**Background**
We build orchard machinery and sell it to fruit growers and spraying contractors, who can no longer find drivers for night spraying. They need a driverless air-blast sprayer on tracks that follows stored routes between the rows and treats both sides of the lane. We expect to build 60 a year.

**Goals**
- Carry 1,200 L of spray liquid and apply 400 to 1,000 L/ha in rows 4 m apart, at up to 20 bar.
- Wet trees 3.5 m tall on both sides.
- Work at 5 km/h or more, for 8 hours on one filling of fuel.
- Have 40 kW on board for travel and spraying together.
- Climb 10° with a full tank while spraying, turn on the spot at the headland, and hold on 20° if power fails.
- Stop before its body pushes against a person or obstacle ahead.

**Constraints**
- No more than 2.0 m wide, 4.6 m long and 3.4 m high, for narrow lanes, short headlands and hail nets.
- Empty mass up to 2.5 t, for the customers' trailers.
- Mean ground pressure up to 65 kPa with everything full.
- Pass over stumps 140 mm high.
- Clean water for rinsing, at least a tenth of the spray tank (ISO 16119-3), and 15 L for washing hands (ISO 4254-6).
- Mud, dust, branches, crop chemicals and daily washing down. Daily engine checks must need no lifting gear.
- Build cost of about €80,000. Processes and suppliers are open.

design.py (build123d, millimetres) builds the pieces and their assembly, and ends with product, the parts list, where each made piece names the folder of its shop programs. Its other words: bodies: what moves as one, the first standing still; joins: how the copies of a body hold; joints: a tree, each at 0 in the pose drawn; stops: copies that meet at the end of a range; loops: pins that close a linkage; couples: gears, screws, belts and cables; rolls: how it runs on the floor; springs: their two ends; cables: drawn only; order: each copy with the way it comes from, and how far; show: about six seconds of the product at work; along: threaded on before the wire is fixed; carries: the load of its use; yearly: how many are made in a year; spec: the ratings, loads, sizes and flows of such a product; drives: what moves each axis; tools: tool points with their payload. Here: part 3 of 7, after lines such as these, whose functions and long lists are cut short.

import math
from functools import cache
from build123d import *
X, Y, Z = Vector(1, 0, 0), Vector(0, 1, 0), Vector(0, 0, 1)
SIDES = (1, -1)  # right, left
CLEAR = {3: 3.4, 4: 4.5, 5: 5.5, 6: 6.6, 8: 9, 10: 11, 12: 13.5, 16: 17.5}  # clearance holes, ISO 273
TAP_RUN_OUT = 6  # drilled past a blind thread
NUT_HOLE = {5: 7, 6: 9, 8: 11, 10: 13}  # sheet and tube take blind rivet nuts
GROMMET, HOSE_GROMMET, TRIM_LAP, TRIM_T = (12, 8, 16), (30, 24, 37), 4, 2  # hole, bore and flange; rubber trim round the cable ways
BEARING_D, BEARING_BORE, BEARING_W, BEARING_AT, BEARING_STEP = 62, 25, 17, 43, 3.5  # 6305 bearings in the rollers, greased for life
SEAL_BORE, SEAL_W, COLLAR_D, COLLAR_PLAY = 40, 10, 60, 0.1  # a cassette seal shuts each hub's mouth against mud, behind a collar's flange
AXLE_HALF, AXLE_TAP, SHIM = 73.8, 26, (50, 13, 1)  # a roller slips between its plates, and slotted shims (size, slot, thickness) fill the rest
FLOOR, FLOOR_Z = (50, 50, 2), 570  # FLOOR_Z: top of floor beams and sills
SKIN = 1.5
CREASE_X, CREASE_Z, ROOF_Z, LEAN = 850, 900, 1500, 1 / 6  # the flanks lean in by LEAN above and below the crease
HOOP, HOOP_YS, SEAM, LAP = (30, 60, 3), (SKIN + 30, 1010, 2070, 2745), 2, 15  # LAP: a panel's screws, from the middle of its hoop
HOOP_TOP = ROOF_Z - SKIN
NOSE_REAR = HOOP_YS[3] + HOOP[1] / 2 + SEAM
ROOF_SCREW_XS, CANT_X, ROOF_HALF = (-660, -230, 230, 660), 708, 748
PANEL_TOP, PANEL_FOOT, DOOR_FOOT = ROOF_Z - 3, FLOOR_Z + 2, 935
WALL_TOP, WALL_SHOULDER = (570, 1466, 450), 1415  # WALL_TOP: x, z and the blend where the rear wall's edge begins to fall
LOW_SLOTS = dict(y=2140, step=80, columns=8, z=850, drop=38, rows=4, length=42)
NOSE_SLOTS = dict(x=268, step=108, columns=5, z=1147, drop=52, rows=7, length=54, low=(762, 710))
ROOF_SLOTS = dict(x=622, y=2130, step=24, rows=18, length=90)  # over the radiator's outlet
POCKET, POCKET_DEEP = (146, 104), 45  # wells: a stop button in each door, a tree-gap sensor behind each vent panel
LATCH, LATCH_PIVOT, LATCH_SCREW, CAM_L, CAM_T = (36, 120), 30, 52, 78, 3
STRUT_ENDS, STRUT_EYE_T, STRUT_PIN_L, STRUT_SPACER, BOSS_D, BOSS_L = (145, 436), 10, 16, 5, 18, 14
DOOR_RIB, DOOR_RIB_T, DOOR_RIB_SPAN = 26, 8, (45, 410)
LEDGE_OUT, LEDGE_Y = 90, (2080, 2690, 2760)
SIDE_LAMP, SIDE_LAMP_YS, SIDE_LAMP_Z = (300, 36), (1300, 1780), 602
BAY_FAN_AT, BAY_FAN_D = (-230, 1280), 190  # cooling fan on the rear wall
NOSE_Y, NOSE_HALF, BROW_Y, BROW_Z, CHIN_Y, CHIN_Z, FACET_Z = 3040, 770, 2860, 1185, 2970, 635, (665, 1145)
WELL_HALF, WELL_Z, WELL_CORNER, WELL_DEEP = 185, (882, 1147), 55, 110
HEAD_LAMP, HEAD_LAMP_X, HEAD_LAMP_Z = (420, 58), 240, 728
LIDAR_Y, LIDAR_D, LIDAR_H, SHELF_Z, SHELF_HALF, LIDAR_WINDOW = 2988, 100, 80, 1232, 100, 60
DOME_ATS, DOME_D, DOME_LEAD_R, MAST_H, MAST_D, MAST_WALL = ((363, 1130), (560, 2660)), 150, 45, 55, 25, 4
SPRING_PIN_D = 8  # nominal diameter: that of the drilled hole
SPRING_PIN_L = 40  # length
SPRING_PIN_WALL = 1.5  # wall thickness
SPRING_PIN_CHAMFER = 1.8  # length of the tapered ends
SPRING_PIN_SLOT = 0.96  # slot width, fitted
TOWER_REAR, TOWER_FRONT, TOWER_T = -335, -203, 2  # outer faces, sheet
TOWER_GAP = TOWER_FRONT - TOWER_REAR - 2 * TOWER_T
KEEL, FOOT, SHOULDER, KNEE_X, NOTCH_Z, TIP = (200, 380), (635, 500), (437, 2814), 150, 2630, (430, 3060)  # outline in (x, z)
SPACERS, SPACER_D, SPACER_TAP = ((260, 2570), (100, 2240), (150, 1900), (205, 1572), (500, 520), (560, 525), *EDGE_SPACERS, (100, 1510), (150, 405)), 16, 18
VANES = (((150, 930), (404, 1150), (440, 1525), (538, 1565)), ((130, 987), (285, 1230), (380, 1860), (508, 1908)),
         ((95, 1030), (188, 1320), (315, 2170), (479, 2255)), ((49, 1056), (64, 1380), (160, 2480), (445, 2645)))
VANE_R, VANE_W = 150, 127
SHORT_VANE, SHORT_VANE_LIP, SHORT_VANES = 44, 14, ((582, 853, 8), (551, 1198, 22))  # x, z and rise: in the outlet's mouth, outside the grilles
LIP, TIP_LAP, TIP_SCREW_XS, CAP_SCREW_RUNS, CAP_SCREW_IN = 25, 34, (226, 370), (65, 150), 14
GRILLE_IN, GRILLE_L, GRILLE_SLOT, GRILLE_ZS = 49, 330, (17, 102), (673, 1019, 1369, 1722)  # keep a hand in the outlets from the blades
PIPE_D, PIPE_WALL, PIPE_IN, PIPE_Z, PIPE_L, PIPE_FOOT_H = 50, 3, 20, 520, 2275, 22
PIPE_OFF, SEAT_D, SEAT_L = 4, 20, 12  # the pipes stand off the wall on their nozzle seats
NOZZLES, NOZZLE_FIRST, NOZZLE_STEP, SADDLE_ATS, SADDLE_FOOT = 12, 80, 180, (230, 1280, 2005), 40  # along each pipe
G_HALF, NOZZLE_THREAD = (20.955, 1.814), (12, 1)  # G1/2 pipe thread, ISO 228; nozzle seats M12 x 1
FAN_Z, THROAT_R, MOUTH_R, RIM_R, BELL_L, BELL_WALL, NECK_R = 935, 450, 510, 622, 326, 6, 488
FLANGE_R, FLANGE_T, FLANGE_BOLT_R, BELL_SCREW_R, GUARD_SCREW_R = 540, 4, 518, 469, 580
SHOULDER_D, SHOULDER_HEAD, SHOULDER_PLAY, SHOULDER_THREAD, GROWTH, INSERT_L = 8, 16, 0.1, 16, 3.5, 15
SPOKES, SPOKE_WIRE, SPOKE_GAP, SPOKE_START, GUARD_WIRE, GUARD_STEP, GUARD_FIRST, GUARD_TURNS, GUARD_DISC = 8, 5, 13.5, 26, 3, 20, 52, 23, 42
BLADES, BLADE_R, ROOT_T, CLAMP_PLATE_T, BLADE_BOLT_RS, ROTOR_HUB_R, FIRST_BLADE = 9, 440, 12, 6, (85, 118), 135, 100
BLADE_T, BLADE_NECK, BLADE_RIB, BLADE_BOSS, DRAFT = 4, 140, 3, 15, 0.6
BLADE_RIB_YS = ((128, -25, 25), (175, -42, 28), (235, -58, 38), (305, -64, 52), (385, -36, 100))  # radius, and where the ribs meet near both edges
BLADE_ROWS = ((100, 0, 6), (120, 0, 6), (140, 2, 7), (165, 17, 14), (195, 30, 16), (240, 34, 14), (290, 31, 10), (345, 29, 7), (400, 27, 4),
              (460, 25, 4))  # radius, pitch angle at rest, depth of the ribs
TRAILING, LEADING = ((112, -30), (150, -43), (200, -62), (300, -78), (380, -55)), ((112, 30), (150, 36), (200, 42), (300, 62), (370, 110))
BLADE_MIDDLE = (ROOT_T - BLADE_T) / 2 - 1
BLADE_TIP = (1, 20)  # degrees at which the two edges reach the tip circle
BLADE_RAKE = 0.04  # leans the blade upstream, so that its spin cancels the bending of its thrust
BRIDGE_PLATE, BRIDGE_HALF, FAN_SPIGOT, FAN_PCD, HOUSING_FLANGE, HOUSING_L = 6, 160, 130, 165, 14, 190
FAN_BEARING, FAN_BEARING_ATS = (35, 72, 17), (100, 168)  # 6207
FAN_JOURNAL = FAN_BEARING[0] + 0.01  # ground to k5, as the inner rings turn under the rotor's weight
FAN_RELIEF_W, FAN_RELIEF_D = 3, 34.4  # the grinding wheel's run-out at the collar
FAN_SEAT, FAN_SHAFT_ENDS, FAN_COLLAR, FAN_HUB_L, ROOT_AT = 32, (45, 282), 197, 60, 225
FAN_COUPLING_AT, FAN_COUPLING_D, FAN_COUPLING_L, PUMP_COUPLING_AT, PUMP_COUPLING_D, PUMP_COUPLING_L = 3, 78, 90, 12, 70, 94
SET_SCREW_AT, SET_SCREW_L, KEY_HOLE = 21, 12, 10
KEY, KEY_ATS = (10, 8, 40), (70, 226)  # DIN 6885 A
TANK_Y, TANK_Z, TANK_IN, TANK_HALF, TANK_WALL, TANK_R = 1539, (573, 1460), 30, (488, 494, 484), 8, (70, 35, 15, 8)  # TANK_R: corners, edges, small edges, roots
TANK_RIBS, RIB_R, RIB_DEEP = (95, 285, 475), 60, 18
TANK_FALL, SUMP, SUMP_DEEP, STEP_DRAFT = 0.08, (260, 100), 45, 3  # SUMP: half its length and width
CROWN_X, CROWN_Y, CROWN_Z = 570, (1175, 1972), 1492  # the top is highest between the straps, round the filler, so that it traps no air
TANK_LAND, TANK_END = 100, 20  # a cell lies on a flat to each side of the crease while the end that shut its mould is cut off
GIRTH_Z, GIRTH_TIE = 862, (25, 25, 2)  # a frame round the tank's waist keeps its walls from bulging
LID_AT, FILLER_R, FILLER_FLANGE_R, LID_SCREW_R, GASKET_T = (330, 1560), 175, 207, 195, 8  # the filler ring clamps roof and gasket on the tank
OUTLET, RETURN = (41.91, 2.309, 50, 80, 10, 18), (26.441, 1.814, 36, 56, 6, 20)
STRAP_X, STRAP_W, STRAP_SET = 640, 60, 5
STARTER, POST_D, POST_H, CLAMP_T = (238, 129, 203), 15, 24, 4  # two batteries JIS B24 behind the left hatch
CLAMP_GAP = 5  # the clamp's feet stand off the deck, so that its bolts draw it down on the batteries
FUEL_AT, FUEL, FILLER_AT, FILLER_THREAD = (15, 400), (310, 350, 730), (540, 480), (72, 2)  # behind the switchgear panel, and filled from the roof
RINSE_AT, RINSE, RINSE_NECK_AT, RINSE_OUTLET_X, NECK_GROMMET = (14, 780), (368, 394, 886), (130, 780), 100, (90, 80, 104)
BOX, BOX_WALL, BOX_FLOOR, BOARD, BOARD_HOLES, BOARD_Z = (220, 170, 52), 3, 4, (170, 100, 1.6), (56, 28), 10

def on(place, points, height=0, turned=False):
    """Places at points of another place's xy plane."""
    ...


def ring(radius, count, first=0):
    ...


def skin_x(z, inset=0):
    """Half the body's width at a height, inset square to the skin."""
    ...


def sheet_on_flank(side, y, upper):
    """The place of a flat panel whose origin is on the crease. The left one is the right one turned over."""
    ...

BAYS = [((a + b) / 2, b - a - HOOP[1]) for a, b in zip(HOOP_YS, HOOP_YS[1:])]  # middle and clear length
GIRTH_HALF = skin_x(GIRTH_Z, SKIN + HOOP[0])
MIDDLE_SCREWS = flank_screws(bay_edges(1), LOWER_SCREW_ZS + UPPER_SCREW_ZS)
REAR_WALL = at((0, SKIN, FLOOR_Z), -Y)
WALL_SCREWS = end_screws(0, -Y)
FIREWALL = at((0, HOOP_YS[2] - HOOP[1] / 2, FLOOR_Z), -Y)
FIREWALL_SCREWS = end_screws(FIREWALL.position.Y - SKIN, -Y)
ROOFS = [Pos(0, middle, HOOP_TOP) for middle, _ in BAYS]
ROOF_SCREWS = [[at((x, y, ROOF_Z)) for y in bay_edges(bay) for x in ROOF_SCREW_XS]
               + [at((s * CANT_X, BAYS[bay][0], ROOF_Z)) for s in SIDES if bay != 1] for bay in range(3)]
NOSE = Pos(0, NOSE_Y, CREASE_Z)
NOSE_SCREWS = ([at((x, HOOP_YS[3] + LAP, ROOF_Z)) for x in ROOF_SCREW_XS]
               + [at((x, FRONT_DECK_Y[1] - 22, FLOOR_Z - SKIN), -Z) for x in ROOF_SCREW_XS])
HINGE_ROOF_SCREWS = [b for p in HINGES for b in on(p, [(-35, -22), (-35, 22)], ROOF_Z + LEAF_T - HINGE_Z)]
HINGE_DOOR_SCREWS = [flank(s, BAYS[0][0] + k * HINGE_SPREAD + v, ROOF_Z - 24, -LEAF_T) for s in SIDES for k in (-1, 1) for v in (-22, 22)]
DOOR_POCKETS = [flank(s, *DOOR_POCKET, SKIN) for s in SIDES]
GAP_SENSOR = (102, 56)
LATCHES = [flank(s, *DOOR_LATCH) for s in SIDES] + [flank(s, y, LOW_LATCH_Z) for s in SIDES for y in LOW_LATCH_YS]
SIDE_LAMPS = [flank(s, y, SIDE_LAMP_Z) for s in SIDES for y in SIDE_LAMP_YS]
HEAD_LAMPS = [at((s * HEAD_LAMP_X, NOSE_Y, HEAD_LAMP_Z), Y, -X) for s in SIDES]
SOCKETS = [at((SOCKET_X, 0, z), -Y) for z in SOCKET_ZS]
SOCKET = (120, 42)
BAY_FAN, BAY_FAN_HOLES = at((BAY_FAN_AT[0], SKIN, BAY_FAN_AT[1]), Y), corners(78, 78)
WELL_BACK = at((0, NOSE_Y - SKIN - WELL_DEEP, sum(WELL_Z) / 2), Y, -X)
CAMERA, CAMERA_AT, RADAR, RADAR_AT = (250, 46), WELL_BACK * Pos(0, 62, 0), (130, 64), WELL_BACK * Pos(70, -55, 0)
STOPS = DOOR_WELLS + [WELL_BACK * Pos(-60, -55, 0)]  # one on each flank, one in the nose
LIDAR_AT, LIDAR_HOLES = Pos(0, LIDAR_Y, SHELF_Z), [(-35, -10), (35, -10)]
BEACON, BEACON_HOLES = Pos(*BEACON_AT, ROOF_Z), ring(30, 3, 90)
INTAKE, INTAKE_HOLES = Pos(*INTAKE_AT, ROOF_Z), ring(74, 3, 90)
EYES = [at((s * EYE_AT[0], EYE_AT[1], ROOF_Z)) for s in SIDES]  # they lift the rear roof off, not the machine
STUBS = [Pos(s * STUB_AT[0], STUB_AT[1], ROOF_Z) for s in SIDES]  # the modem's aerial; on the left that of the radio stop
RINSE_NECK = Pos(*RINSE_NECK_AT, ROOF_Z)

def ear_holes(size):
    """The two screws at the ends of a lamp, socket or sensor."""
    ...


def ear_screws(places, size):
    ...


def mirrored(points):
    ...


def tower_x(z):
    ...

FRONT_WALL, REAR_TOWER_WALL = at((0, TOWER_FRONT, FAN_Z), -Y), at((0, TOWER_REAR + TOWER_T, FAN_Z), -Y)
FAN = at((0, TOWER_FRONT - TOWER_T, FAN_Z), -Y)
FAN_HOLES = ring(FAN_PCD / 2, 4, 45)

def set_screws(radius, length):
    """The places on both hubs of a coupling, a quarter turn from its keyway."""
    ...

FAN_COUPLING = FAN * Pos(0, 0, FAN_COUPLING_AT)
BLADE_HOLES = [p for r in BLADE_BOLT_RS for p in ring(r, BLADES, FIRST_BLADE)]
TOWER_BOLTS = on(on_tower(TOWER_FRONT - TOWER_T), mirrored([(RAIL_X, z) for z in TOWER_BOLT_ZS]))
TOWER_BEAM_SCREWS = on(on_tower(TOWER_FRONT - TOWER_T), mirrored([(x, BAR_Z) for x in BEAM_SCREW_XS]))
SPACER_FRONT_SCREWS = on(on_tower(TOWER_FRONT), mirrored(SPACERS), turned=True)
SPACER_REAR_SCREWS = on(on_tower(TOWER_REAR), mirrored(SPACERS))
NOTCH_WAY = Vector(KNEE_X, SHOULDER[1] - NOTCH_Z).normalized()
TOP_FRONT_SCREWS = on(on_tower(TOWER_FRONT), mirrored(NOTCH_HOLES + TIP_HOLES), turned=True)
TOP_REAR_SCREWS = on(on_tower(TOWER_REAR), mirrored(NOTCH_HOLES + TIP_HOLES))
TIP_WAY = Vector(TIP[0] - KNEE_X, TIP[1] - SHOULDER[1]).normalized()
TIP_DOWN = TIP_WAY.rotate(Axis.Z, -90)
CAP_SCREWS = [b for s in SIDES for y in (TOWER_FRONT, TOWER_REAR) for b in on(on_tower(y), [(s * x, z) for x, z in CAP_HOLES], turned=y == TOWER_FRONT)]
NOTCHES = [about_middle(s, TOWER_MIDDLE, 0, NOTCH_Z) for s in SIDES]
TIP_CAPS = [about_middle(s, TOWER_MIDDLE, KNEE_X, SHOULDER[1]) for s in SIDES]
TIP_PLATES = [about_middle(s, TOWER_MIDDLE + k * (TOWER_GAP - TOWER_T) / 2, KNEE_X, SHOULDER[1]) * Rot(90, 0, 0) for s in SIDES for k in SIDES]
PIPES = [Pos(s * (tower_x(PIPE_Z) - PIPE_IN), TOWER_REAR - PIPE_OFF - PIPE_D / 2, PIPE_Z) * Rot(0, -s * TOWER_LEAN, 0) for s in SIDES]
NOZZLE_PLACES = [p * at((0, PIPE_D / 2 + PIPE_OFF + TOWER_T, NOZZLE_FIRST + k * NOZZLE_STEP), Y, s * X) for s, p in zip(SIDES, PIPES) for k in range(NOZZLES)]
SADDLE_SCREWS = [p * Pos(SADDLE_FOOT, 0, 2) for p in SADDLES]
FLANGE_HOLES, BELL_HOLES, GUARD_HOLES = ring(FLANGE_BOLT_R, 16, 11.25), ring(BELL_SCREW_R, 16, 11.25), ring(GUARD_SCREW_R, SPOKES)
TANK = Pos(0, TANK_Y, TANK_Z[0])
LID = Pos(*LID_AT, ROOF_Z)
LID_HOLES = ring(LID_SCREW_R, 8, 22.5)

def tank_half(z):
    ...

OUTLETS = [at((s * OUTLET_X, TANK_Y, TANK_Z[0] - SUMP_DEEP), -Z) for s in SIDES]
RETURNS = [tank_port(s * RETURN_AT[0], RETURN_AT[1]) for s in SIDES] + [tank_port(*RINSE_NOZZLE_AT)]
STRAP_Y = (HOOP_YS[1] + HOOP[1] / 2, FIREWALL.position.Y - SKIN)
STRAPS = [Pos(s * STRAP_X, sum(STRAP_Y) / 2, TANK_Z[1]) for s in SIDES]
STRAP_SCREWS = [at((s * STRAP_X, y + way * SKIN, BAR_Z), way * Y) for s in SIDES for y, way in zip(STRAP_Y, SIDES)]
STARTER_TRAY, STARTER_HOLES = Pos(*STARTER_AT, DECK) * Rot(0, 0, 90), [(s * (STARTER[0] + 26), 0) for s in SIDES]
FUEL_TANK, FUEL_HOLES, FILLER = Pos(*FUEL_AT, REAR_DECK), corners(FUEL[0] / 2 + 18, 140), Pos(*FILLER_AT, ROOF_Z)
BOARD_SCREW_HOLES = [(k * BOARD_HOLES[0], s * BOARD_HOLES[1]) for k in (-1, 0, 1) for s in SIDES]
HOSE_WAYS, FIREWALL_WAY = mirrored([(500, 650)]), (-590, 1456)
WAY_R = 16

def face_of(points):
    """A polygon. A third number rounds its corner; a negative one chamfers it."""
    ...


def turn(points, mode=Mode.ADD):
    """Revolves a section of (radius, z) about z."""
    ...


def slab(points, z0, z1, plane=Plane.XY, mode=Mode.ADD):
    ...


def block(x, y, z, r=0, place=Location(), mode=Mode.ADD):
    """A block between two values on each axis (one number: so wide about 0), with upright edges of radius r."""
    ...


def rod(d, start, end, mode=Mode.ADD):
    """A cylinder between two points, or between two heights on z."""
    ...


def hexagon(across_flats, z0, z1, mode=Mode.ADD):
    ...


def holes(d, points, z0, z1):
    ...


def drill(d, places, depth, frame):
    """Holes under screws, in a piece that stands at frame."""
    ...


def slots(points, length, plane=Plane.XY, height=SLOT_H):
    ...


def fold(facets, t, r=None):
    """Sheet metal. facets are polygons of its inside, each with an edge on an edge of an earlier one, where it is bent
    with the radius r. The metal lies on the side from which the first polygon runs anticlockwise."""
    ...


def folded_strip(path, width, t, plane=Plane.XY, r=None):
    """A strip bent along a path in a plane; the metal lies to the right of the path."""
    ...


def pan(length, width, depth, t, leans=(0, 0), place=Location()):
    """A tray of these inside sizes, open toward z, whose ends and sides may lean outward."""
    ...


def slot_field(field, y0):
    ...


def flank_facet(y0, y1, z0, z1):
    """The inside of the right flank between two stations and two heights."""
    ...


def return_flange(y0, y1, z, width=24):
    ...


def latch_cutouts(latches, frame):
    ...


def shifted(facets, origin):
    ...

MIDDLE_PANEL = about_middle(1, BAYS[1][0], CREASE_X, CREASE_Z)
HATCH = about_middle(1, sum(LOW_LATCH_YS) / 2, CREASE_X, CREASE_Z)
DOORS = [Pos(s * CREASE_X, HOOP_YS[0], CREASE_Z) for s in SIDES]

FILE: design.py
def make_middle_panel():
    y0, y1, top, clear = HOOP_YS[1] + SEAM, HOOP_YS[2] - SEAM, HOOP_TOP - SKIN, HOOP[1] / 2 + 4
    with BuildPart() as panel:
        fold(shifted([flank_facet(y0, y1, CREASE_Z, top), flank_facet(y0, y1, PANEL_FOOT, CREASE_Z), return_flange(y0 + clear, y1 - clear, top)], MIDDLE_PANEL), SKIN)
        drill(CLEAR[6], MIDDLE_SCREWS[:10], 4, MIDDLE_PANEL)
        drill(NUT_HOLE[5], ear_screws(SIDE_LAMPS[:2], SIDE_LAMP), 8, MIDDLE_PANEL)
        drill(14, SIDE_LAMPS[:2], 4, MIDDLE_PANEL)
    return panel.part


def hatch(side):
    """Lift-off panel beside the engine. One flange stands on the sill, one lies under the vent panel's edge, and two latches hold it in."""
    y0, y1, foot, head = HOOP_YS[2] + SEAM, NOSE_REAR - SEAM, FLOOR_Z + SKIN, CREASE_Z - 2 * SKIN
    between = (HOOP_YS[2] + HOOP[1] / 2 + 1, HOOP_YS[3] - HOOP[1] / 2 - 1)
    with BuildPart() as panel:
        fold(shifted([flank_facet(y0, y1, foot, head), return_flange(*between, foot), return_flange(*between, head)], HATCH), SKIN)
        slots([p[:2] for p in slot_field(LOW_SLOTS, HATCH.position.Y)], LOW_SLOTS["length"], Plane(HATCH.inverse() * sheet_on_flank(1, HATCH.position.Y, False)))
        latch_cutouts(LATCHES[2:4], HATCH)
        if side < 0:
            mirror(about=Plane.YZ, mode=Mode.REPLACE)
    return panel.part


def make_right_hatch():
    return hatch(1)


def make_left_hatch():
    return hatch(-1)


def door(side):
    y0, y1, inner = SKIN + SEAM, HOOP_YS[1] - 3 * SEAM, (HOOP_YS[0] + HOOP[1] / 2 + 6, HOOP_YS[1] - HOOP[1] / 2 - 6)
    with BuildPart() as panel:
        fold(shifted([flank_facet(y0, y1, DOOR_FOOT + SKIN, PANEL_TOP), return_flange(*inner, DOOR_FOOT + SKIN, 20)], DOORS[0]), SKIN)
        block(POCKET[0] - 2, POCKET[1] - 2, 10, 4, DOORS[0].inverse() * DOOR_POCKETS[0], Mode.SUBTRACT)
        latch_cutouts(LATCHES[:1], DOORS[0])
        drill(NUT_HOLE[5], HINGE_DOOR_SCREWS[:4], 8, DOORS[0])
        if side < 0:
            mirror(about=Plane.YZ, mode=Mode.REPLACE)
    return panel.part


def make_right_door():
    return door(1)


def make_left_door():
    return door(-1)


def make_door_rib():
    """Stands on edge inside a door. The origin is on the gas spring's pin; the door lies toward y."""
    (start, end), foot = (down - STRUT_ENDS[0] for down in DOOR_RIB_SPAN), HOOP[0] / 2
    with BuildPart() as rib:
        slab([(start, foot), (start, 4), (-25, foot - DOOR_RIB), (25, foot - DOOR_RIB), (end, 4), (end, foot)], -DOOR_RIB_T / 2, DOOR_RIB_T / 2)
        holes(6, [(0, 0)], -DOOR_RIB_T, DOOR_RIB_T)
    return rib.part


def make_sensor_well():
    with BuildPart() as well:
        pan(*POCKET, POCKET_DEEP, SKIN)
        holes(NUT_HOLE[5], ear_holes(GAP_SENSOR), -SKIN, 0)
        holes(14, [(0, 0)], -SKIN, 0)
    return well.part


def make_button_well():
    with BuildPart() as well:
        pan(*POCKET, POCKET_DEEP, SKIN)
        holes(22.3, [(0, 0)], -SKIN, 0)
    return well.part


def make_latch_cam():
    with BuildPart() as cam:
        block((-14, CAM_L), 24, (0, CAM_T), 10)
        block(8.3, 8.3, 3 * CAM_T, mode=Mode.SUBTRACT)
    return cam.part


LEDGE = Pos(CREASE_X, LEDGE_Y[0], CREASE_Z)


def make_drip_ledge():
    """Shelf along the foot of the right vent panel, spot welded to it."""
    length, point = LEDGE_Y[2] - LEDGE_Y[0], LEDGE_Y[1] - LEDGE_Y[0]
    foot, top = CREASE_Z + 2 * SEAM, CREASE_Z + 34
    x, x_top = (skin_x(z, -SKIN) - CREASE_X for z in (foot, top))
    z, z_top = foot - CREASE_Z, top - CREASE_Z
    with BuildPart() as ledge:
        fold([[(x, 0, z), (x, length, z), (x + 16, length, z), (LEDGE_OUT, point, z), (LEDGE_OUT, 0, z)],
              [(x, 0, z), (x, length, z), (x_top, length, z_top), (x_top, 0, z_top)]], SKIN)
    return ledge.part


def wall_outline(inset, top):
    half = [(skin_x(FLOOR_Z, inset), 0), (skin_x(CREASE_Z, inset), CREASE_Z - FLOOR_Z)] + [(x, z - FLOOR_Z, *blend) for x, z, *blend in top]
    return half + [(-x, *rest) for x, *rest in reversed(half)]


def make_rear_wall():
    with BuildPart() as wall:
        slab(wall_outline(0, [(skin_x(WALL_SHOULDER), WALL_SHOULDER), WALL_TOP]), 0, SKIN)
        holes(250, [(0, FAN_Z - FLOOR_Z)], 0, SKIN)
        holes(HOSE_GROMMET[0], [(x, z - FLOOR_Z) for x, z in HOSE_WAYS], 0, SKIN)
        drill(BAY_FAN_D, [BAY_FAN], 4, REAR_WALL)
        drill(CLEAR[5], on(BAY_FAN, BAY_FAN_HOLES), 4, REAR_WALL)
        drill(CLEAR[6], WALL_SCREWS, 4, REAR_WALL)
        drill(NUT_HOLE[5], ear_screws(SOCKETS, SOCKET), 8, REAR_WALL)
        drill(14, SOCKETS, 4, REAR_WALL)
    return wall.part


def make_firewall():
    with BuildPart() as wall:
        slab(wall_outline(2 * SKIN, [(skin_x(HOOP_TOP - 4, 2 * SKIN), HOOP_TOP - 4)]), 0, SKIN)
        drill(CLEAR[6], FIREWALL_SCREWS + STRAP_SCREWS[1::2], 6, FIREWALL)
        holes(GROMMET[0], [(FIREWALL_WAY[0], FIREWALL_WAY[1] - FLOOR_Z)], 0, SKIN)
        for s in SIDES:  # it drops in between the girth ties
            block((s * (GIRTH_HALF + 2), s * CREASE_X), (0, GIRTH_Z + 18 - FLOOR_Z), (0, SKIN), mode=Mode.SUBTRACT)
    return wall.part


def roof(bay):
    start = 0 if bay == 0 else HOOP_YS[bay] + SEAM
    block(2 * ROOF_HALF, (start - BAYS[bay][0], HOOP_YS[bay + 1] - SEAM - BAYS[bay][0]), (0, SKIN), 2)
    drill(CLEAR[6], ROOF_SCREWS[bay], 4, ROOFS[bay])
    return ROOFS[bay]

def make_rear_roof():
    with BuildPart() as cover:
        frame = roof(0)
        drill(CLEAR[5], HINGE_ROOF_SCREWS, 8, frame)
        drill(CLEAR[10], EYES, 4, frame)
        drill(CLEAR[12], STUBS, 4, frame)
        drill(NECK_GROMMET[0], [RINSE_NECK], 4, frame)
        drill(FILLER_THREAD[0] + 1, [FILLER], 4, frame)
    return cover.part


def dome_holes(k, frame):
    drill(CLEAR[16], [Pos(*DOME_ATS[k], ROOF_Z)], 4, frame)
    drill(GROMMET[0], [Pos(DOME_ATS[k][0] - DOME_LEAD_R, DOME_ATS[k][1], ROOF_Z)], 4, frame)


def make_middle_roof():
    with BuildPart() as cover:
        frame = roof(1)
        drill(2 * FILLER_R, [LID], 4, frame)
        drill(CLEAR[4], on(LID, LID_HOLES), 4, frame)
        dome_holes(0, frame)
    return cover.part


def make_front_roof():
    with BuildPart() as cover:
        frame = roof(2)
        drill(NUT_HOLE[5], on(BEACON, BEACON_HOLES), 4, frame)
        drill(14, [BEACON], 4, frame)
        drill(72, [INTAKE], 4, frame)
        drill(CLEAR[6], on(INTAKE, INTAKE_HOLES), 4, frame)
        slots([(ROOF_SLOTS["x"], ROOF_SLOTS["y"] + k * ROOF_SLOTS["step"] - BAYS[2][0]) for k in range(ROOF_SLOTS["rows"])], ROOF_SLOTS["length"])
        dome_holes(1, frame)
    return cover.part


def make_aerial_mast():
    with BuildPart() as mast:
        rod(MAST_D, 0, MAST_H)
        rod(MAST_D - 2 * MAST_WALL, 0, MAST_H, Mode.SUBTRACT)
    return mast.part


@cache
def nose_planes():
    """The inside faces of the nose, on its right."""
    def through(a, b, c):
        a, b, c = (Vector(p) - NOSE.position for p in (a, b, c))
        normal = (b - a).cross(c - a).normalized()
        return Plane(a, z_dir=normal if normal.dot(a - Vector(0, -200, 0)) > 0 else -normal).offset(-SKIN)
    level = lambda p, q: through((0, *p), (0, *q), (1, *q))
    crease, brow, chin = (CREASE_X, NOSE_REAR, CREASE_Z), (NOSE_Y, BROW_Z), (NOSE_Y, CHIN_Z)
    return dict(
        top=level((NOSE_REAR, ROOF_Z), (BROW_Y, ROOF_Z)), slope=level((BROW_Y, ROOF_Z), brow), face=level(brow, chin),
        chin=level(chin, (CHIN_Y, FLOOR_Z - SKIN)), under=level((CHIN_Y, FLOOR_Z - SKIN), (NOSE_REAR, FLOOR_Z - SKIN)),
        rear=Plane((0, NOSE_REAR - NOSE_Y, 0), z_dir=Y),
        upper=through(crease, (skin_x(ROOF_Z), NOSE_REAR, ROOF_Z), (NOSE_HALF, NOSE_Y, FACET_Z[1])),
        lower=through(crease, (skin_x(FLOOR_Z), NOSE_REAR, FLOOR_Z), (NOSE_HALF, NOSE_Y, FACET_Z[0])),
        facet=through((CREASE_X - 3, NOSE_REAR, CREASE_Z), (NOSE_HALF, NOSE_Y, FACET_Z[0]), (NOSE_HALF, NOSE_Y, FACET_Z[1])))


def nose_corners(*meetings):
    """The points in which three faces of the nose meet."""
    points = []
    for names in meetings:
        a, b, c = (nose_planes()[name] for name in names.split())
        parts = [q.z_dir.cross(r.z_dir) * p.z_dir.dot(p.origin) for p, q, r in ((a, b, c), (b, c, a), (c, a, b))]
        points.append(sum(parts, Vector()) / a.z_dir.dot(b.z_dir.cross(c.z_dir)))
    return points


def well_outline():
    u, v = WELL_HALF, (WELL_Z[1] - WELL_Z[0]) / 2
    return [(u - WELL_CORNER, -v), (u, WELL_CORNER - v), (u, v - WELL_CORNER), (u - WELL_CORNER, v)]


def make_nose_front():
    whole = lambda half: half + [Vector(-p.X, p.Y, p.Z) for p in reversed(half)]
    rear, brow_top, brow, chin, chin_foot = nose_corners("top rear upper", "top slope upper", "slope face upper", "face chin lower", "chin under lower")
    face_plane = Plane((0, -SKIN / 2, -CREASE_Z), X, -Y)
    field = NOSE_SLOTS
    vents = [(field["x"] + c * field["step"], z) for c in range(field["columns"])
             for z in [field["z"] - r * field["drop"] for r in range(field["rows"])] + list(field["low"]) * (c > 2)]
    with BuildPart() as nose:
        fold([whole([brow, *nose_corners("face upper facet", "face lower facet"), chin]), whole([brow_top, brow]),
              whole([rear + Y * (HOOP_YS[3] + SEAM - NOSE_REAR), rear, brow_top]), whole([chin, chin_foot]), whole([chin_foot, chin_foot - Y * 52])], SKIN)
        slots(mirrored(vents), field["length"], face_plane)
        half = [(u, v + sum(WELL_Z) / 2) for u, v in well_outline()]
        slab(half + [(-u, v) for u, v in reversed(half)], -SKIN, SKIN, face_plane, Mode.SUBTRACT)
        for place in HEAD_LAMPS:
            block(HEAD_LAMP[0] - 46, HEAD_LAMP[1] - 10, 10, 4, NOSE.inverse() * place, Mode.SUBTRACT)
        drill(NUT_HOLE[5], ear_screws(HEAD_LAMPS, HEAD_LAMP), 8, NOSE)
        slope = Plane(brow - X * brow.X, X, nose_planes()["slope"].z_dir)
        block(2 * LIDAR_WINDOW, (-44, -165), 10, 4, slope.location, Mode.SUBTRACT)
        drill(CLEAR[6], NOSE_SCREWS, 4, NOSE)
    return nose.part


def nose_cheek(side):
    with BuildPart() as cheek:
        fold([nose_corners("rear upper facet", "rear lower facet", "face lower facet", "face upper facet"),
              nose_corners("rear upper facet", "face upper facet", "slope face upper", "top slope upper", "top rear upper"),
              nose_corners("rear lower facet", "face lower facet", "face chin lower", "chin under lower", "under rear lower")], SKIN)
        if side < 0:
            mirror(about=Plane.YZ, mode=Mode.REPLACE)
    return cheek.part


def make_right_cheek():
    return nose_cheek(1)


def make_left_cheek():
    return nose_cheek(-1)


def make_well_half():
    v = (WELL_Z[1] - WELL_Z[0]) / 2
    with BuildPart() as half:
        folded_strip([(0.25, -v), *well_outline(), (0.25, v)], (0, WELL_DEEP), SKIN)
    return half.part


def make_well_back():
    half = [(u + 6, v + math.copysign(6, v)) for u, v in well_outline()]
    with BuildPart() as back:
        slab(half + [(-u, v) for u, v in reversed(half)], -SKIN, 0)
        drill(NUT_HOLE[5], ear_screws([CAMERA_AT], CAMERA) + ear_screws([RADAR_AT], RADAR), 8, WELL_BACK)
        drill(14, [CAMERA_AT, RADAR_AT], 4, WELL_BACK)
        drill(22.3, STOPS[2:], 4, WELL_BACK)
    return back.part


def make_lidar_shelf():
    """Its lip stands on the brow; its tongue reaches through the window in the slope."""
    front, tongue = NOSE_Y - LIDAR_Y - SKIN, LIDAR_WINDOW - 3
    meets = NOSE_Y - LIDAR_Y - (SHELF_Z - SKIN - BROW_Z) * (NOSE_Y - BROW_Y) / (ROOF_Z - BROW_Z)
    half = [(SHELF_HALF, front), (SHELF_HALF, meets), (tongue, meets), (tongue, -LIDAR_D / 2 - 6)]
    with BuildPart() as shelf:
        fold([[(u, v, -SKIN) for u, v in (half + [(-u, v) for u, v in reversed(half)])[::-1]],
              [(u, front, z) for u, z in ((SHELF_HALF, -SKIN), (-SHELF_HALF, -SKIN), (-SHELF_HALF, BROW_Z + 4 - SHELF_Z), (SHELF_HALF, BROW_Z + 4 - SHELF_Z))]], SKIN)
        holes(CLEAR[6], LIDAR_HOLES, -SKIN, 0)
    return shelf.part


# ======================================================================== Tank

def tank_step(x, y, z, way, inset):
    """The crown (way 1) or the sump (-1): a drafted block whose far face lies at z, within x and y."""
    with BuildPart() as step:
        with BuildSketch(Plane.XY.offset(z - way * inset)):
            with Locations((0, sum(y) / 2)):
                RectangleRounded(2 * (x - inset), y[1] - y[0] - 2 * inset, TANK_R[1] - inset)
        extrude(amount=100, dir=-way * Z, taper=-STEP_DRAFT)
        fillet(step.faces().sort_by(Axis.Z)[-(way > 0)].edges(), TANK_R[2] - inset)
    return step.part


@cache
def tank_body(inset):
    """The right cell as it is moulded, shut by an end that reaches past the middle; or with the wall as inset the room in it."""
    height = TANK_Z[1] - TANK_Z[0]
    floor = Plane((0, 0, 0), Y, (-TANK_FALL, 0, 1)).offset(inset)
    with BuildPart() as body:
        for z in (TANK_Z[0] - 100, CREASE_Z, TANK_Z[1] - inset):
            with BuildSketch(Plane.XY.offset(z - TANK_Z[0])):
                RectangleRounded(2 * (skin_x(z, inset) - TANK_IN), 2 * (tank_half(z) - inset), TANK_R[0] - inset)
        loft(ruled=True)
        split(bisect_by=floor)
        ends = body.faces().sort_by(Axis.Z)
        fillet(ends[0].edges() + ends[-1].edges(), TANK_R[1] - inset)
        add(tank_step(CROWN_X, [y - TANK_Y for y in CROWN_Y], CROWN_Z - TANK_Z[0], 1, inset))
        add(tank_step(SUMP[0], (-SUMP[1], SUMP[1]), -SUMP_DEEP, -1, inset))
        fillet([e for face in body.faces() for wire in face.inner_wires() for e in wire.edges()], TANK_R[3] + inset)
        split(bisect_by=Plane.YZ.offset(inset - TANK_END))
        fillet(body.faces().sort_by(Axis.X)[0].edges(), TANK_WALL + 2 - inset)
        with Locations(*[(x, s * (TANK_HALF[2] + RIB_R - RIB_DEEP), height / 2) for x in TANK_RIBS for s in SIDES]):  # grooves that stiffen both end walls
            Cylinder(RIB_R + inset, height + 20, mode=Mode.SUBTRACT)
        grooves = body.faces().filter_by(lambda f: f.geom_type == GeomType.CYLINDER and f.radius and abs(f.radius - RIB_R - inset) < 0.01)
        fillet([e for e in grooves.edges() if e.geom_type != GeomType.LINE], TANK_R[2] - inset)
        split(bisect_by=Plane((skin_x(CREASE_Z + TANK_LAND) - TANK_IN - inset, 0, 0), z_dir=-X))
    return body.part


@cache
def tank_shell():
    # 1,200 L is more than the oven takes, so the tank is two open halves, butt welded all round from outside
    with BuildPart() as shell:
        add(tank_body(0))
        add(tank_body(TANK_WALL), mode=Mode.SUBTRACT)
        split(bisect_by=Plane.YZ)
    return shell.part


def tank_cell(side):
    with BuildPart() as cell:
        add(tank_shell())
        drill(OUTLET[2], OUTLETS[:1], 14, TANK)
        drill(RETURN[2], RETURNS[::2] if side > 0 else RETURNS[:1], 14, TANK)
        if side > 0:
            drill(2 * FILLER_R, [LID], 20, TANK)
            drill(3, on(LID, LID_HOLES), 20, TANK)
        else:
            mirror(about=Plane.YZ, mode=Mode.REPLACE)
    return cell.part


def make_right_tank_cell():
    return tank_cell(1)


def make_left_tank_cell():
    return tank_cell(-1)


def make_tank_strap():
    with BuildPart() as strap:
        pan(STRAP_W, STRAP_Y[1] - STRAP_Y[0] - 2 * SKIN, HOOP_TOP - TANK_Z[1] - SKIN - 2, SKIN, place=Pos(0, 0, SKIN))
        for screw_at in STRAP_SCREWS[:2]:  # slots, to set the strap down on the tank
            slots([(0, 0)], CLEAR[6] + 2 * STRAP_SET, Plane(STRAPS[0].inverse() * screw_at * Rot(0, 0, 90)), CLEAR[6])
    return strap.part


def make_battery_tray():
    v = STARTER[1] / 2 + 0.5
    with BuildPart() as tray:
        folded_strip([(-v, 24), (-v, SKIN), (v, SKIN), (v, 24)], 2 * STARTER[0] - 20, SKIN, Plane.YZ)
    return tray.part


def make_battery_clamp():
    u, top = STARTER[0] + 0.5, STARTER[2] + SKIN
    with BuildPart() as clamp:
        folded_strip([(u + 40, CLAMP_GAP), (u, CLAMP_GAP), (u, top), (-u, top), (-u, CLAMP_GAP), (-u - 40, CLAMP_GAP)], 40, CLAMP_T, Plane.XZ)
        holes(CLEAR[8], STARTER_HOLES, CLAMP_GAP, CLAMP_GAP + CLAMP_T)
    return clamp.part


# ======================================================================== Tower

def tower_wall():
    half = [KEEL, FOOT, SHOULDER, (KNEE_X, SHOULDER[1])]
    slab([(x, z - FAN_Z) for x, z in half + [(0, NOTCH_Z)] + [(-x, z) for x, z in reversed(half)]], 0, TOWER_T)


def make_tower_front_wall():
    with BuildPart() as wall:
        tower_wall()
        holes(FAN_SPIGOT + 0.4, [(0, 0)], 0, TOWER_T)
        holes(CLEAR[10], FAN_HOLES, 0, TOWER_T)
        drill(CLEAR[12], TOWER_BOLTS, 4, FRONT_WALL)
        drill(CLEAR[6], TOWER_BEAM_SCREWS, 4, FRONT_WALL)
        drill(CLEAR[8], SPACER_FRONT_SCREWS, 4, FRONT_WALL)
        drill(CLEAR[5], TOP_FRONT_SCREWS, 4, FRONT_WALL)
    return wall.part


def make_tower_rear_wall():
    with BuildPart() as wall:
        tower_wall()
        holes(2 * BELL_SCREW_R + 24, [(0, 0)], 0, TOWER_T)
        holes(CLEAR[6], FLANGE_HOLES, 0, TOWER_T)
        drill(CLEAR[8], SPACER_REAR_SCREWS, 4, REAR_TOWER_WALL)
        drill(CLEAR[5], TOP_REAR_SCREWS, 4, REAR_TOWER_WALL)
        drill(CLEAR[12], NOZZLE_PLACES, 4, REAR_TOWER_WALL)
        drill(NUT_HOLE[5], SADDLE_SCREWS, 6, REAR_TOWER_WALL)
    return wall.part


def make_tower_floor():
    half = [(KEEL[0], 0), (FOOT[0] - 6, FOOT[1] - KEEL[1])]
    with BuildPart() as floor:
        folded_strip([(-x, z) for x, z in reversed(half)] + half, VANE_W, TOWER_T, Plane.XZ)
    return floor.part


def vane(k):
    with BuildPart() as strip:
        folded_strip([(x - VANES[k][0][0], z - VANES[k][0][1]) for x, z in reversed(VANES[k])], VANE_W, TOWER_T, Plane.XZ, VANE_R)
    return strip.part


def make_first_vane():
    return vane(0)


def make_second_vane():
    return vane(1)


def make_third_vane():
    return vane(2)


def make_fourth_vane():
    return vane(3)


def make_short_vane():
    """A channel, spot welded to the front wall by one lip."""
    v = VANE_W / 2 - TOWER_T
    with BuildPart() as strip:
        folded_strip([(v, -SHORT_VANE_LIP), (v, 0), (-v, 0), (-v, -SHORT_VANE_LIP)], SHORT_VANE, TOWER_T, Plane.YZ)
    return strip.part


def make_outlet_grille():
    width, length = GRILLE_SLOT
    with BuildPart() as grille:
        with BuildSketch(Plane.XY.offset(-TOWER_T / 2)):
            Rectangle(GRILLE_L, VANE_W)
            with GridLocations(length + 5, width + 3, 3, 6):
                RectangleRounded(length, width, 3, mode=Mode.SUBTRACT)
        extrude(amount=TOWER_T)
    return grille.part


def make_tower_spacer():
    with BuildPart() as spacer:
        rod(SPACER_D, 0, TOWER_GAP)
        for end, way in ((0, 1), (TOWER_GAP, -1)):
            rod(8, end, end + way * SPACER_TAP, Mode.SUBTRACT)
            rod(6.8, end, end + way * (SPACER_TAP + TAP_RUN_OUT), Mode.SUBTRACT)
    return spacer.part


def sloping_channel(start, end, width, lips):
    """A channel whose back runs from start to end in (x, z). lips: the two far corners of its flanges."""
    spot = lambda p, y: (p[0], y, p[1])
    v = width / 2 - TOWER_T
    fold([[spot(start, -v), spot(end, -v), spot(end, v), spot(start, v)]] + [[spot(p, s * v) for p in (start, end, *lips)] for s in SIDES], TOWER_T)


def make_notch_channel():
    """One flank of the V between the walls."""
    way, down = NOTCH_WAY, NOTCH_WAY.rotate(Axis.Z, -90)
    start, end = down * TOWER_T + way * 0.3, down * TOWER_T + way * (math.hypot(KNEE_X, SHOULDER[1] - NOTCH_Z) - 3)
    with BuildPart() as channel:
        sloping_channel(tuple(start), tuple(end), TOWER_GAP, [tuple(end + down * LIP), tuple(start + down * LIP)])
        drill(NUT_HOLE[5], TOP_FRONT_SCREWS[:2] + TOP_REAR_SCREWS[:2], 8, NOTCHES[0])
    return channel.part


TIP_L = math.hypot(TIP[0] - KNEE_X, TIP[1] - SHOULDER[1])


def make_tip_cap():
    """The V's upper flank. Its flanges lie outside the tip plates and end on the walls' top edge."""
    start, end = TIP_DOWN * TOWER_T + TIP_WAY * 16, TIP_DOWN * TOWER_T + TIP_WAY * TIP_L
    lip = TIP_DOWN * (TOWER_T + LIP - 5)
    with BuildPart() as cap:
        sloping_channel(tuple(start), tuple(end), TOWER_GAP + 2 * TOWER_T, [tuple(lip + TIP_WAY * (TIP_L - 18)), tuple(lip + TIP_WAY * 27)])
        drill(CLEAR[5], CAP_SCREWS[:4], 4, TIP_CAPS[0])
    return cap.part


def make_tip_plate():
    edge = lambda run: tuple(TIP_DOWN * 3 * TOWER_T + TIP_WAY * run)[:2]
    with BuildPart() as plate:
        slab([edge(50), (edge(50)[0], -TIP_LAP), (tower_x(SHOULDER[1] - TIP_LAP) - KNEE_X, -TIP_LAP), edge(TIP_L - 4)], -TOWER_T / 2, TOWER_T / 2)
        drill(NUT_HOLE[5], TOP_FRONT_SCREWS[2:4] + CAP_SCREWS[:2], 8, TIP_PLATES[0])
    return plate.part


def make_spray_pipe():
    with BuildPart() as pipe:
        rod(PIPE_D, 0, PIPE_L)
        rod(PIPE_D - 2 * PIPE_WALL, 0, PIPE_L, Mode.SUBTRACT)
        drill(SEAT_D, NOZZLE_PLACES[:NOZZLES], 16, PIPES[0])
    return pipe.part


def make_nozzle_seat():
    """Welded into the pipe. The nozzle goes in with thread sealant and is aimed; then its lock nut clamps the tower's wall on the seat."""
    with BuildPart() as seat:
        rod(SEAT_D, -SEAT_L, 0)
        rod(NOZZLE_THREAD[0], -SEAT_L, 0, Mode.SUBTRACT)
    return seat.part


def make_pipe_cap():
    with BuildPart() as cap:
        rod(PIPE_D, 0, PIPE_WALL)
    return cap.part


def make_pipe_foot():
    with BuildPart() as foot:
        turn([(G_HALF[0] / 2, -PIPE_FOOT_H), (PIPE_D / 2 - 0.5, -PIPE_FOOT_H, -2), (PIPE_D / 2 - 0.5, 0), (PIPE_D / 2 - PIPE_WALL - 0.3, 0),
              (PIPE_D / 2 - PIPE_WALL - 0.3, 4, -0.5), (G_HALF[0] / 2, 4)])
    return foot.part


# ======================================================================== Fan

def bell_section(inset=0):
    """The fan ring's section, or with the wall as inset the room in it."""
    section = face_of([(THROAT_R + 2, 0, 11), (NECK_R, 0, 11), (NECK_R + 3, 130, 160), (RIM_R - 4, BELL_L - 62, 50), (RIM_R, BELL_L, 22),
                       (MOUTH_R, BELL_L, 14), (THROAT_R + 4, BELL_L - 130, 220), (THROAT_R, 90)])
    return Face(section.outer_wire().offset_2d(-inset, Kind.INTERSECTION)) if inset else section


def make_fan_ring():
    with BuildPart() as bell:
        revolve(Plane.XZ * bell_section(), Axis.Z)
        revolve(Plane.XZ * bell_section(BELL_WALL), Axis.Z, mode=Mode.SUBTRACT)
        holes(NUT_HOLE[6], BELL_HOLES, 0, BELL_WALL + 1)
        holes(NUT_HOLE[6], GUARD_HOLES, BELL_L - BELL_WALL - 1, BELL_L)
    return bell.part


def make_ring_flange():
    with BuildPart() as flange:
        with BuildSketch():
            Circle(FLANGE_R)
            Circle(THROAT_R + 2, mode=Mode.SUBTRACT)
            with PolarLocations(BELL_SCREW_R, len(BELL_HOLES), 180 / len(BELL_HOLES)):
                SlotCenterToCenter(2 * GROWTH, SHOULDER_D + 0.4, mode=Mode.SUBTRACT)
        extrude(amount=FLANGE_T)
        holes(CLEAR[6], FLANGE_HOLES, 0, FLANGE_T)
    return flange.part


def wire_along(path, d):
    with BuildSketch(Plane(path @ 0, z_dir=path % 0)) as sketch:
        Circle(d / 2)
    sweep(sketch.sketch, path)


def make_guard_spoke():
    """A hairpin whose loop takes the screw."""
    v, loop = SPOKE_GAP / 2, GUARD_SCREW_R + GROWTH
    with BuildPart() as spoke:
        with BuildLine() as path:
            Line((SPOKE_START, -v), (loop, -v))
            ThreePointArc((loop, -v), (loop + v, 0), (loop, v))
            Line((loop, v), (SPOKE_START, v))
        wire_along(path.wire(), SPOKE_WIRE)
    return spoke.part


GUARD_RADII = [GUARD_FIRST + k * GUARD_STEP / 2 for k in range(2 * GUARD_TURNS)]


def make_guard_spiral():
    # The guard's rings are wound from one wire in half turns
    with BuildPart() as spiral:
        for k, radius in enumerate(GUARD_RADII):
            with Locations(Pos((-1) ** k * -GUARD_STEP / 4, 0) * Rot(0, 0, 180 * k)):
                add(Solid.make_torus(radius, GUARD_WIRE / 2, major_angle=180))
    return spiral.part


def make_guard_disc():
    with BuildPart() as disc:
        rod(2 * GUARD_DISC, 0, GUARD_WIRE)
    return disc.part


def blade_surface(lift=0, ribs=False):
    """The blade's twisted and cambered middle surface, lifted; or the surface of its ribs' edges."""
    rows = []
    for radius, angle, rib in BLADE_ROWS:
        slope, sweep_back = math.tan(math.radians(angle)), max(radius - 240, 0) ** 2 / 700
        height = lambda y: BLADE_MIDDLE + slope * (y - sweep_back) * (1 - (y - sweep_back) / 900) + BLADE_RAKE * max(radius - BLADE_NECK, 0)
        rows.append([(radius, y, height(y) + lift - rib * ribs) for y in (-130, -50, 30, 110, 190)])
    return Face.make_surface_from_array_of_points(rows, tol=0.1)


def drafted_ribs(lines, top, depth):
    for start, end in lines:
        with BuildSketch(Plane.XY.offset(top)) as rib:
            SlotCenterPoint((Vector(start) + Vector(end)) / 2, end, BLADE_RIB + 2 * top * math.tan(math.radians(DRAFT)))
        extrude(rib.sketch, -depth, taper=DRAFT)


def make_fan_blade():
    tips = [ring(BLADE_R, 1, angle)[0] for angle in BLADE_TIP]
    inner, outer, top = 62, ROTOR_HUB_R - 3, ROOT_T / 2
    edge = lambda radius: radius * math.tan(math.pi / BLADES) - 4
    with BuildPart() as ribs:
        drafted_ribs([((a[0], a[k]), (b[0], b[3 - k])) for a, b in zip(BLADE_RIB_YS, BLADE_RIB_YS[1:]) for k in (1, 2)], 55, 110)
        extrude(blade_surface(ribs=True), 30, dir=Z, mode=Mode.INTERSECT)
        extrude(blade_surface(), 40, dir=Z, mode=Mode.SUBTRACT)
    with BuildPart() as blade:
        with BuildSketch(Plane.XY.offset(-150)):
            with BuildLine():
                Spline(*TRAILING, tips[0])
                RadiusArc(*tips, -BLADE_R)
                Spline(*LEADING, tips[1])
                Line(TRAILING[0], LEADING[0])
            make_face()
        extrude(amount=300)
        extrude(blade_surface(-BLADE_T / 2), BLADE_T, dir=Z, mode=Mode.INTERSECT)
        add(ribs.part)
        slab([(inner, -edge(inner), 4), (outer, -edge(outer), 3), (outer, edge(outer), 3), (inner, edge(inner), 4)], top - BLADE_T - 0.5, top)
        start, side = BLADE_RIB_YS[0][0], BLADE_RIB_YS[0][2]
        frame = [(inner + 5, -12), (start, -side), (start, side), (inner + 5, 12)]
        drafted_ribs([*zip(frame, frame[1:] + frame[:1]), ((inner + 5, 0), (start, 0))], BLADE_MIDDLE, BLADE_MIDDLE + top)
        with Locations(*[(r, 0, -top) for r in BLADE_BOLT_RS]):
            Cone(BLADE_BOSS / 2, BLADE_BOSS / 2 + 0.2, ROOT_T, align=(Align.CENTER, Align.CENTER, Align.MIN))
        holes(8.4, [(r, 0) for r in BLADE_BOLT_RS], -ROOT_T, ROOT_T)
    return blade.part


HUB_BOSS, HUB_DISC = 35, 12
KEYWAY_TOP = FAN_SEAT / 2 + 3.3


def make_fan_hub():
    """The origin is on the face that bears against the shaft's collar."""
    face = ROOT_AT - ROOT_T / 2 - FAN_COLLAR
    with BuildPart() as hub:
        turn([(FAN_SEAT / 2, 0, -1), (HUB_BOSS, 0, -1), (HUB_BOSS, face - HUB_DISC), (ROTOR_HUB_R, face - HUB_DISC, -1), (ROTOR_HUB_R, face, -1),
              (HUB_BOSS, face), (HUB_BOSS, FAN_HUB_L, -1), (FAN_SEAT / 2, FAN_HUB_L, -1)])
        block((0, KEYWAY_TOP), KEY[0], (0, FAN_HUB_L), mode=Mode.SUBTRACT)
        holes(8, BLADE_HOLES, 0, FAN_HUB_L)
    return hub.part


def make_blade_clamp():
    with BuildPart() as plate:
        rod(2 * ROTOR_HUB_R, 0, CLAMP_PLATE_T)
        holes(2 * HUB_BOSS + 0.4, [(0, 0)], 0, CLAMP_PLATE_T)
        holes(CLEAR[8], BLADE_HOLES, 0, CLAMP_PLATE_T)
    return plate.part


CLIP_W, CLIP_GROOVE = 1.6, 33  # DIN 471 for a shaft of 35
FAN_THREAD, FAN_THREAD_AT = (24, 1.5), FAN_COLLAR + FAN_HUB_L - 2


def make_fan_shaft(stock=0):
    """With stock, as it is before its journal is ground."""
    (start, end), journal, seat = FAN_SHAFT_ENDS, FAN_JOURNAL / 2 + stock, FAN_SEAT / 2 - 0.01
    clip, collar, thread = FAN_BEARING_ATS[0], FAN_BEARING_ATS[1] + FAN_BEARING[2], FAN_THREAD[0] / 2
    with BuildPart() as shaft:
        turn([(0, start), (seat, start, -1), (seat, clip - 7), (journal, clip - 7, -1 - stock), (journal, clip - CLIP_W), (CLIP_GROOVE / 2, clip - CLIP_W),
              (CLIP_GROOVE / 2, clip), (journal, clip), (journal, collar - FAN_RELIEF_W), (FAN_RELIEF_D / 2, collar - FAN_RELIEF_W), (FAN_RELIEF_D / 2, collar),
              (22, collar), (22, FAN_COLLAR), (seat, FAN_COLLAR), (seat, FAN_THREAD_AT, -1),
              (thread - 1.2, FAN_THREAD_AT), (thread - 1.2, FAN_THREAD_AT + 3), (thread, FAN_THREAD_AT + 3), (thread, end, -1.2), (0, end)])
        for z in KEY_ATS:
            with BuildSketch(Plane((FAN_SEAT / 2 - 5, 0, z), Z, X)):
                SlotOverall(KEY[2], KEY[0])
            extrude(amount=KEY[1], mode=Mode.SUBTRACT)
    return shaft.part


def make_fan_housing():
    seat, (front, rear), room = (FAN_BEARING[1] - 0.025) / 2, FAN_BEARING_ATS, 45  # N7, as aluminium grows more than the rings
    with BuildPart() as housing:
        turn([(room, -4, -1), (FAN_SPIGOT / 2, -4, -1), (FAN_SPIGOT / 2, 0), (99, 0), (99, HOUSING_FLANGE, -1), (58, HOUSING_FLANGE, 4), (58, front),
              (48, front + 30), (48, HOUSING_L, -1), (seat, HOUSING_L, -1), (seat, rear), (seat - 4, rear), (seat - 4, front + FAN_BEARING[2]),
              (seat, front + FAN_BEARING[2]), (seat, front - 2, -1), (room, front - 2)])
        holes(CLEAR[10], FAN_HOLES, 0, HOUSING_FLANGE)
        drill(KEY_HOLE, [FAN_COUPLING * p for p in set_screws(60, FAN_COUPLING_L)], 20, FAN)  # reach the coupling's set screws, and drain
    return housing.part


def make_node_board():
    """Switches lamps and sensors on the controller's CAN messages, and passes on supply and bus."""
    with BuildPart() as board:
        block(BOARD[0], BOARD[1], (0, BOARD[2]))
        holes(3.2, BOARD_SCREW_HOLES, 0, BOARD[2])
    return board.part


# ======================================================================== Standard parts

HEX = {4: (7, 2.8), 6: (10, 4), 8: (13, 5.3), 10: (16, 6.4), 12: (18, 7.5), 16: (24, 10)}  # across flats, head height
NUT_H = {4: (3.2, 5), 6: (5.2, 7), 10: (8.4, 11.4), 12: (10.8, 14.4)}  # a lock nut's hexagon, and with its nylon ring
BUTTON = {3: (5.7, 1.65, 2), 4: (7.6, 2.2, 2.5), 5: (9.5, 2.75, 3), 6: (10.5, 3.3, 4), 8: (14, 4.4, 5)}  # head, its height, key
CAP = {4: (7, 3), 5: (8.5, 4), 6: (10, 5), 8: (13, 6), 10: (16, 8)}  # head, key


@cache
def screw(standard, d, length):
    with BuildPart() as part:
        rod(d, -length, 0)
        if standard == "ISO4017":
            hexagon(HEX[d][0], 0, HEX[d][1])
        elif standard == "ISO4026":
            hexagon(d / 2, -d / 2, 0, Mode.SUBTRACT)
        elif standard == "ISO7380":
            head, height, key = BUTTON[d]
            turn([(0, 0), (head / 2, 0), (head / 2, height * 0.5, height * 0.45), (key * 0.65, height), (0, height)])
            hexagon(key, height * 0.4, height, Mode.SUBTRACT)
        else:
            rod(CAP[d][0], 0, d)
            hexagon(CAP[d][1], d * 0.45, d, Mode.SUBTRACT)
    return part.part


@cache
def nut(d, across_flats, height):
    with BuildPart() as part:
        hexagon(across_flats, 0, height)
        rod(d, 0, height, Mode.SUBTRACT)
    return part.part


@cache
def lock_nut(d):
    with BuildPart() as part:
        hexagon(HEX[d][0], 0, NUT_H[d][0])
        rod(0.9 * HEX[d][0], *NUT_H[d])
        rod(d, 0, NUT_H[d][1], Mode.SUBTRACT)
    return part.part


RIVET_NUTS = {  # thread, length as set, threaded length at the far end, walls that it grips, grams
    "Sheet nut": (5, 9.8, 5.5, "0.5-3", 1.4), "Frame nut": (6, 11.2, 6.5, "0.5-3", 3), "Small deck nut": (6, 13.7, 6.5, "3-5.5", 3.5),
    "Deck nut": (8, 15.4, 8, "3-5.5", 4.7), "Beam nut": (10, 17.9, 10, "3.5-6", 6.5)}

def rivet_nut(name):
    # The small head, which the setting tool draws flush, and the collar behind the wall are left off
    d, length, threaded = RIVET_NUTS[name][:3]
    with BuildPart() as part:
        turn([(0.58 * d, 0), (NUT_HOLE[d] / 2, 0), (NUT_HOLE[d] / 2, -length), (d / 2, -length), (d / 2, threaded - length), (0.58 * d, threaded - length)])
    return part.part


def grommet(hole, bore, flange):
    with BuildPart() as part:
        turn([(bore / 2, 2), (flange / 2, 2, 0.8), (flange / 2, 0), (hole / 2, 0), (hole / 2, -SKIN), (hole / 2 + 0.8, -SKIN), (hole / 2 - 1, -SKIN - 4), (bore / 2, -SKIN - 4)])
    return part.part


def edge_trim(length, width, t):
    """A rubber channel pressed round the edge of a cable way."""
    with BuildPart() as trim:
        block(length, width, (-t, 0), WAY_R)
        for z in (0, -t - TRIM_T):
            block(length + 2 * TRIM_LAP, width + 2 * TRIM_LAP, (z, z + TRIM_T), WAY_R + TRIM_LAP)
        block(length - 2 * TRIM_T, width - 2 * TRIM_T, 4 * t, WAY_R - TRIM_T, mode=Mode.SUBTRACT)
    return trim.part


@cache
def sleeve(bore, outside, length):
    """A washer, a bearing's ring or an insert."""
    with BuildPart() as part:
        rod(outside, 0, length)
        rod(bore, 0, length, Mode.SUBTRACT)
    return part.part


def make_spring_pin_pin():
    with BuildPart() as pin:
        with Locations((0, 0, -SPRING_PIN_L / 2)):
            Cylinder(SPRING_PIN_D / 2, SPRING_PIN_L)
            chamfer(pin.edges().filter_by(GeomType.CIRCLE), SPRING_PIN_CHAMFER, 0.5 * SPRING_PIN_WALL)
            Cylinder(SPRING_PIN_D / 2 - SPRING_PIN_WALL, SPRING_PIN_L, mode=Mode.SUBTRACT)
        with Locations((0, -SPRING_PIN_D / 2, -SPRING_PIN_L / 2)):
            Box(SPRING_PIN_SLOT, SPRING_PIN_D, SPRING_PIN_L, mode=Mode.SUBTRACT)
    return pin.part


def make_shim():
    size, slot, t = SHIM
    with BuildPart() as shim:
        block(size, size, (0, t), 5)
        block((0, size), slot, (0, t), mode=Mode.SUBTRACT)
        holes(slot, [(0, 0)], 0, t)
    return shim.part


def make_grease_nipple():
    with BuildPart() as nipple:
        turn([(0, -5.5), (3, -5.5), (3, 3), (2.2, 5.5), (3.25, 7), (3.25, 8.5), (2, 10), (0, 10)])
        hexagon(7, 0, 3)
    return nipple.part


SEAL_LIPS = SEAL_BORE / 2 + 2


def make_seal_sleeve():
    """The seal's own running face, with a flinger toward the mud."""
    with BuildPart() as part:
        turn([(SEAL_BORE / 2, 0), (SEAL_LIPS, 0), (SEAL_LIPS, SEAL_W - 1), (BEARING_D / 2 - 2, SEAL_W - 1), (BEARING_D / 2 - 2, SEAL_W), (SEAL_BORE / 2, SEAL_W)])
    return part.part


def make_seal_case():
    # The lips between case and sleeve are left out
    with BuildPart() as part:
        turn([(SEAL_LIPS + 0.1, 0), (BEARING_D / 2, 0), (BEARING_D / 2, SEAL_W), (BEARING_D / 2 - 1.5, SEAL_W), (BEARING_D / 2 - 1.5, SEAL_W - 1.1), (SEAL_LIPS + 0.1, SEAL_W - 1.1)])
    return part.part


def make_insert():
    # The four legs that fold out behind the wall are left off
    with BuildPart() as insert:
        turn([(3.5, 0), (NUT_HOLE[6] / 2, 0), (NUT_HOLE[6] / 2, -INSERT_L), (3, -INSERT_L), (3, -BELL_WALL), (3.5, -BELL_WALL)])
    return insert.part


def shoulder_bolt(grip):
    """The origin is on the shoulder, which bears on the nut."""
    head = grip + SHOULDER_PLAY
    with BuildPart() as bolt:
        turn([(0, -SHOULDER_THREAD), (3, -SHOULDER_THREAD), (3, 0), (SHOULDER_D / 2, 0), (SHOULDER_D / 2, head), (SHOULDER_HEAD / 2, head), (SHOULDER_HEAD / 2, head + 1.5), (0, head + 1.5)])
        hexagon(10, head + 1.5, head + 6)
    return bolt.part


def make_tapping_screw():
    with BuildPart() as part:
        turn([(0, -25), (0.4, -25), (1.95, -21.9), (1.95, 0), (3.7, 0), (3.7, 3.2, 1.4), (0, 3.2)])
    return part.part


def make_key():
    with BuildPart() as key:
        with BuildSketch():
            SlotOverall(KEY[2], KEY[0])
        extrude(amount=KEY[1])
    return key.part


EXTERNAL_CIRCLIP_T = 1.5  # ring thickness
EXTERNAL_CIRCLIP_LUG = 5.6  # height of the lugs, across the ring
EXTERNAL_CIRCLIP_B = 3.9  # ring's width opposite the gap
EXTERNAL_CIRCLIP_HOLE = 2.5  # plier holes
EXTERNAL_CIRCLIP_WIDE = 5.0  # width of a lug, along the ring
EXTERNAL_CIRCLIP_GROOVE = 33  # groove diameter
EXTERNAL_CIRCLIP_GAP = 5.0  # gap between the lugs, fitted


def make_external_circlip_ring():
    inner = EXTERNAL_CIRCLIP_GROOVE / 2  # it sits on the groove's floor
    across = EXTERNAL_CIRCLIP_GAP / 2 + EXTERNAL_CIRCLIP_WIDE / 2  # from the middle to a plier hole
    with BuildPart() as ring:
        with BuildSketch() as flat:
            with Locations((0, 0.2 * EXTERNAL_CIRCLIP_B)):
                Circle(inner + 0.8 * EXTERNAL_CIRCLIP_B)  # off centre: the ring thins towards its lugs
            with Locations((-across, -0.6 * inner), (across, -0.6 * inner)):
                Rectangle(EXTERNAL_CIRCLIP_WIDE, inner + EXTERNAL_CIRCLIP_LUG, align=(Align.CENTER, Align.MAX))
            Circle(inner + EXTERNAL_CIRCLIP_LUG, mode=Mode.INTERSECT)
            Circle(inner, mode=Mode.SUBTRACT)
            Rectangle(EXTERNAL_CIRCLIP_GAP, inner + 2 * EXTERNAL_CIRCLIP_LUG, align=(Align.CENTER, Align.MAX), mode=Mode.SUBTRACT)
            fillet(flat.vertices(), 0.15 * EXTERNAL_CIRCLIP_B)
            down = math.sqrt((inner + EXTERNAL_CIRCLIP_LUG - EXTERNAL_CIRCLIP_HOLE) ** 2 - across**2)
            with Locations((-across, -down), (across, -down)):
                Circle(EXTERNAL_CIRCLIP_HOLE / 2, mode=Mode.SUBTRACT)  # for the pliers
        extrude(amount=EXTERNAL_CIRCLIP_T)
    return ring.part


def make_eye_bolt():
    with BuildPart() as eye:
        rod(10, -17, 0)
        rod(25, 0, 8)
        with Locations(Pos(0, 0, 22.5) * Rot(90, 0, 0)):
            Torus(17.5, 5)
    return eye.part
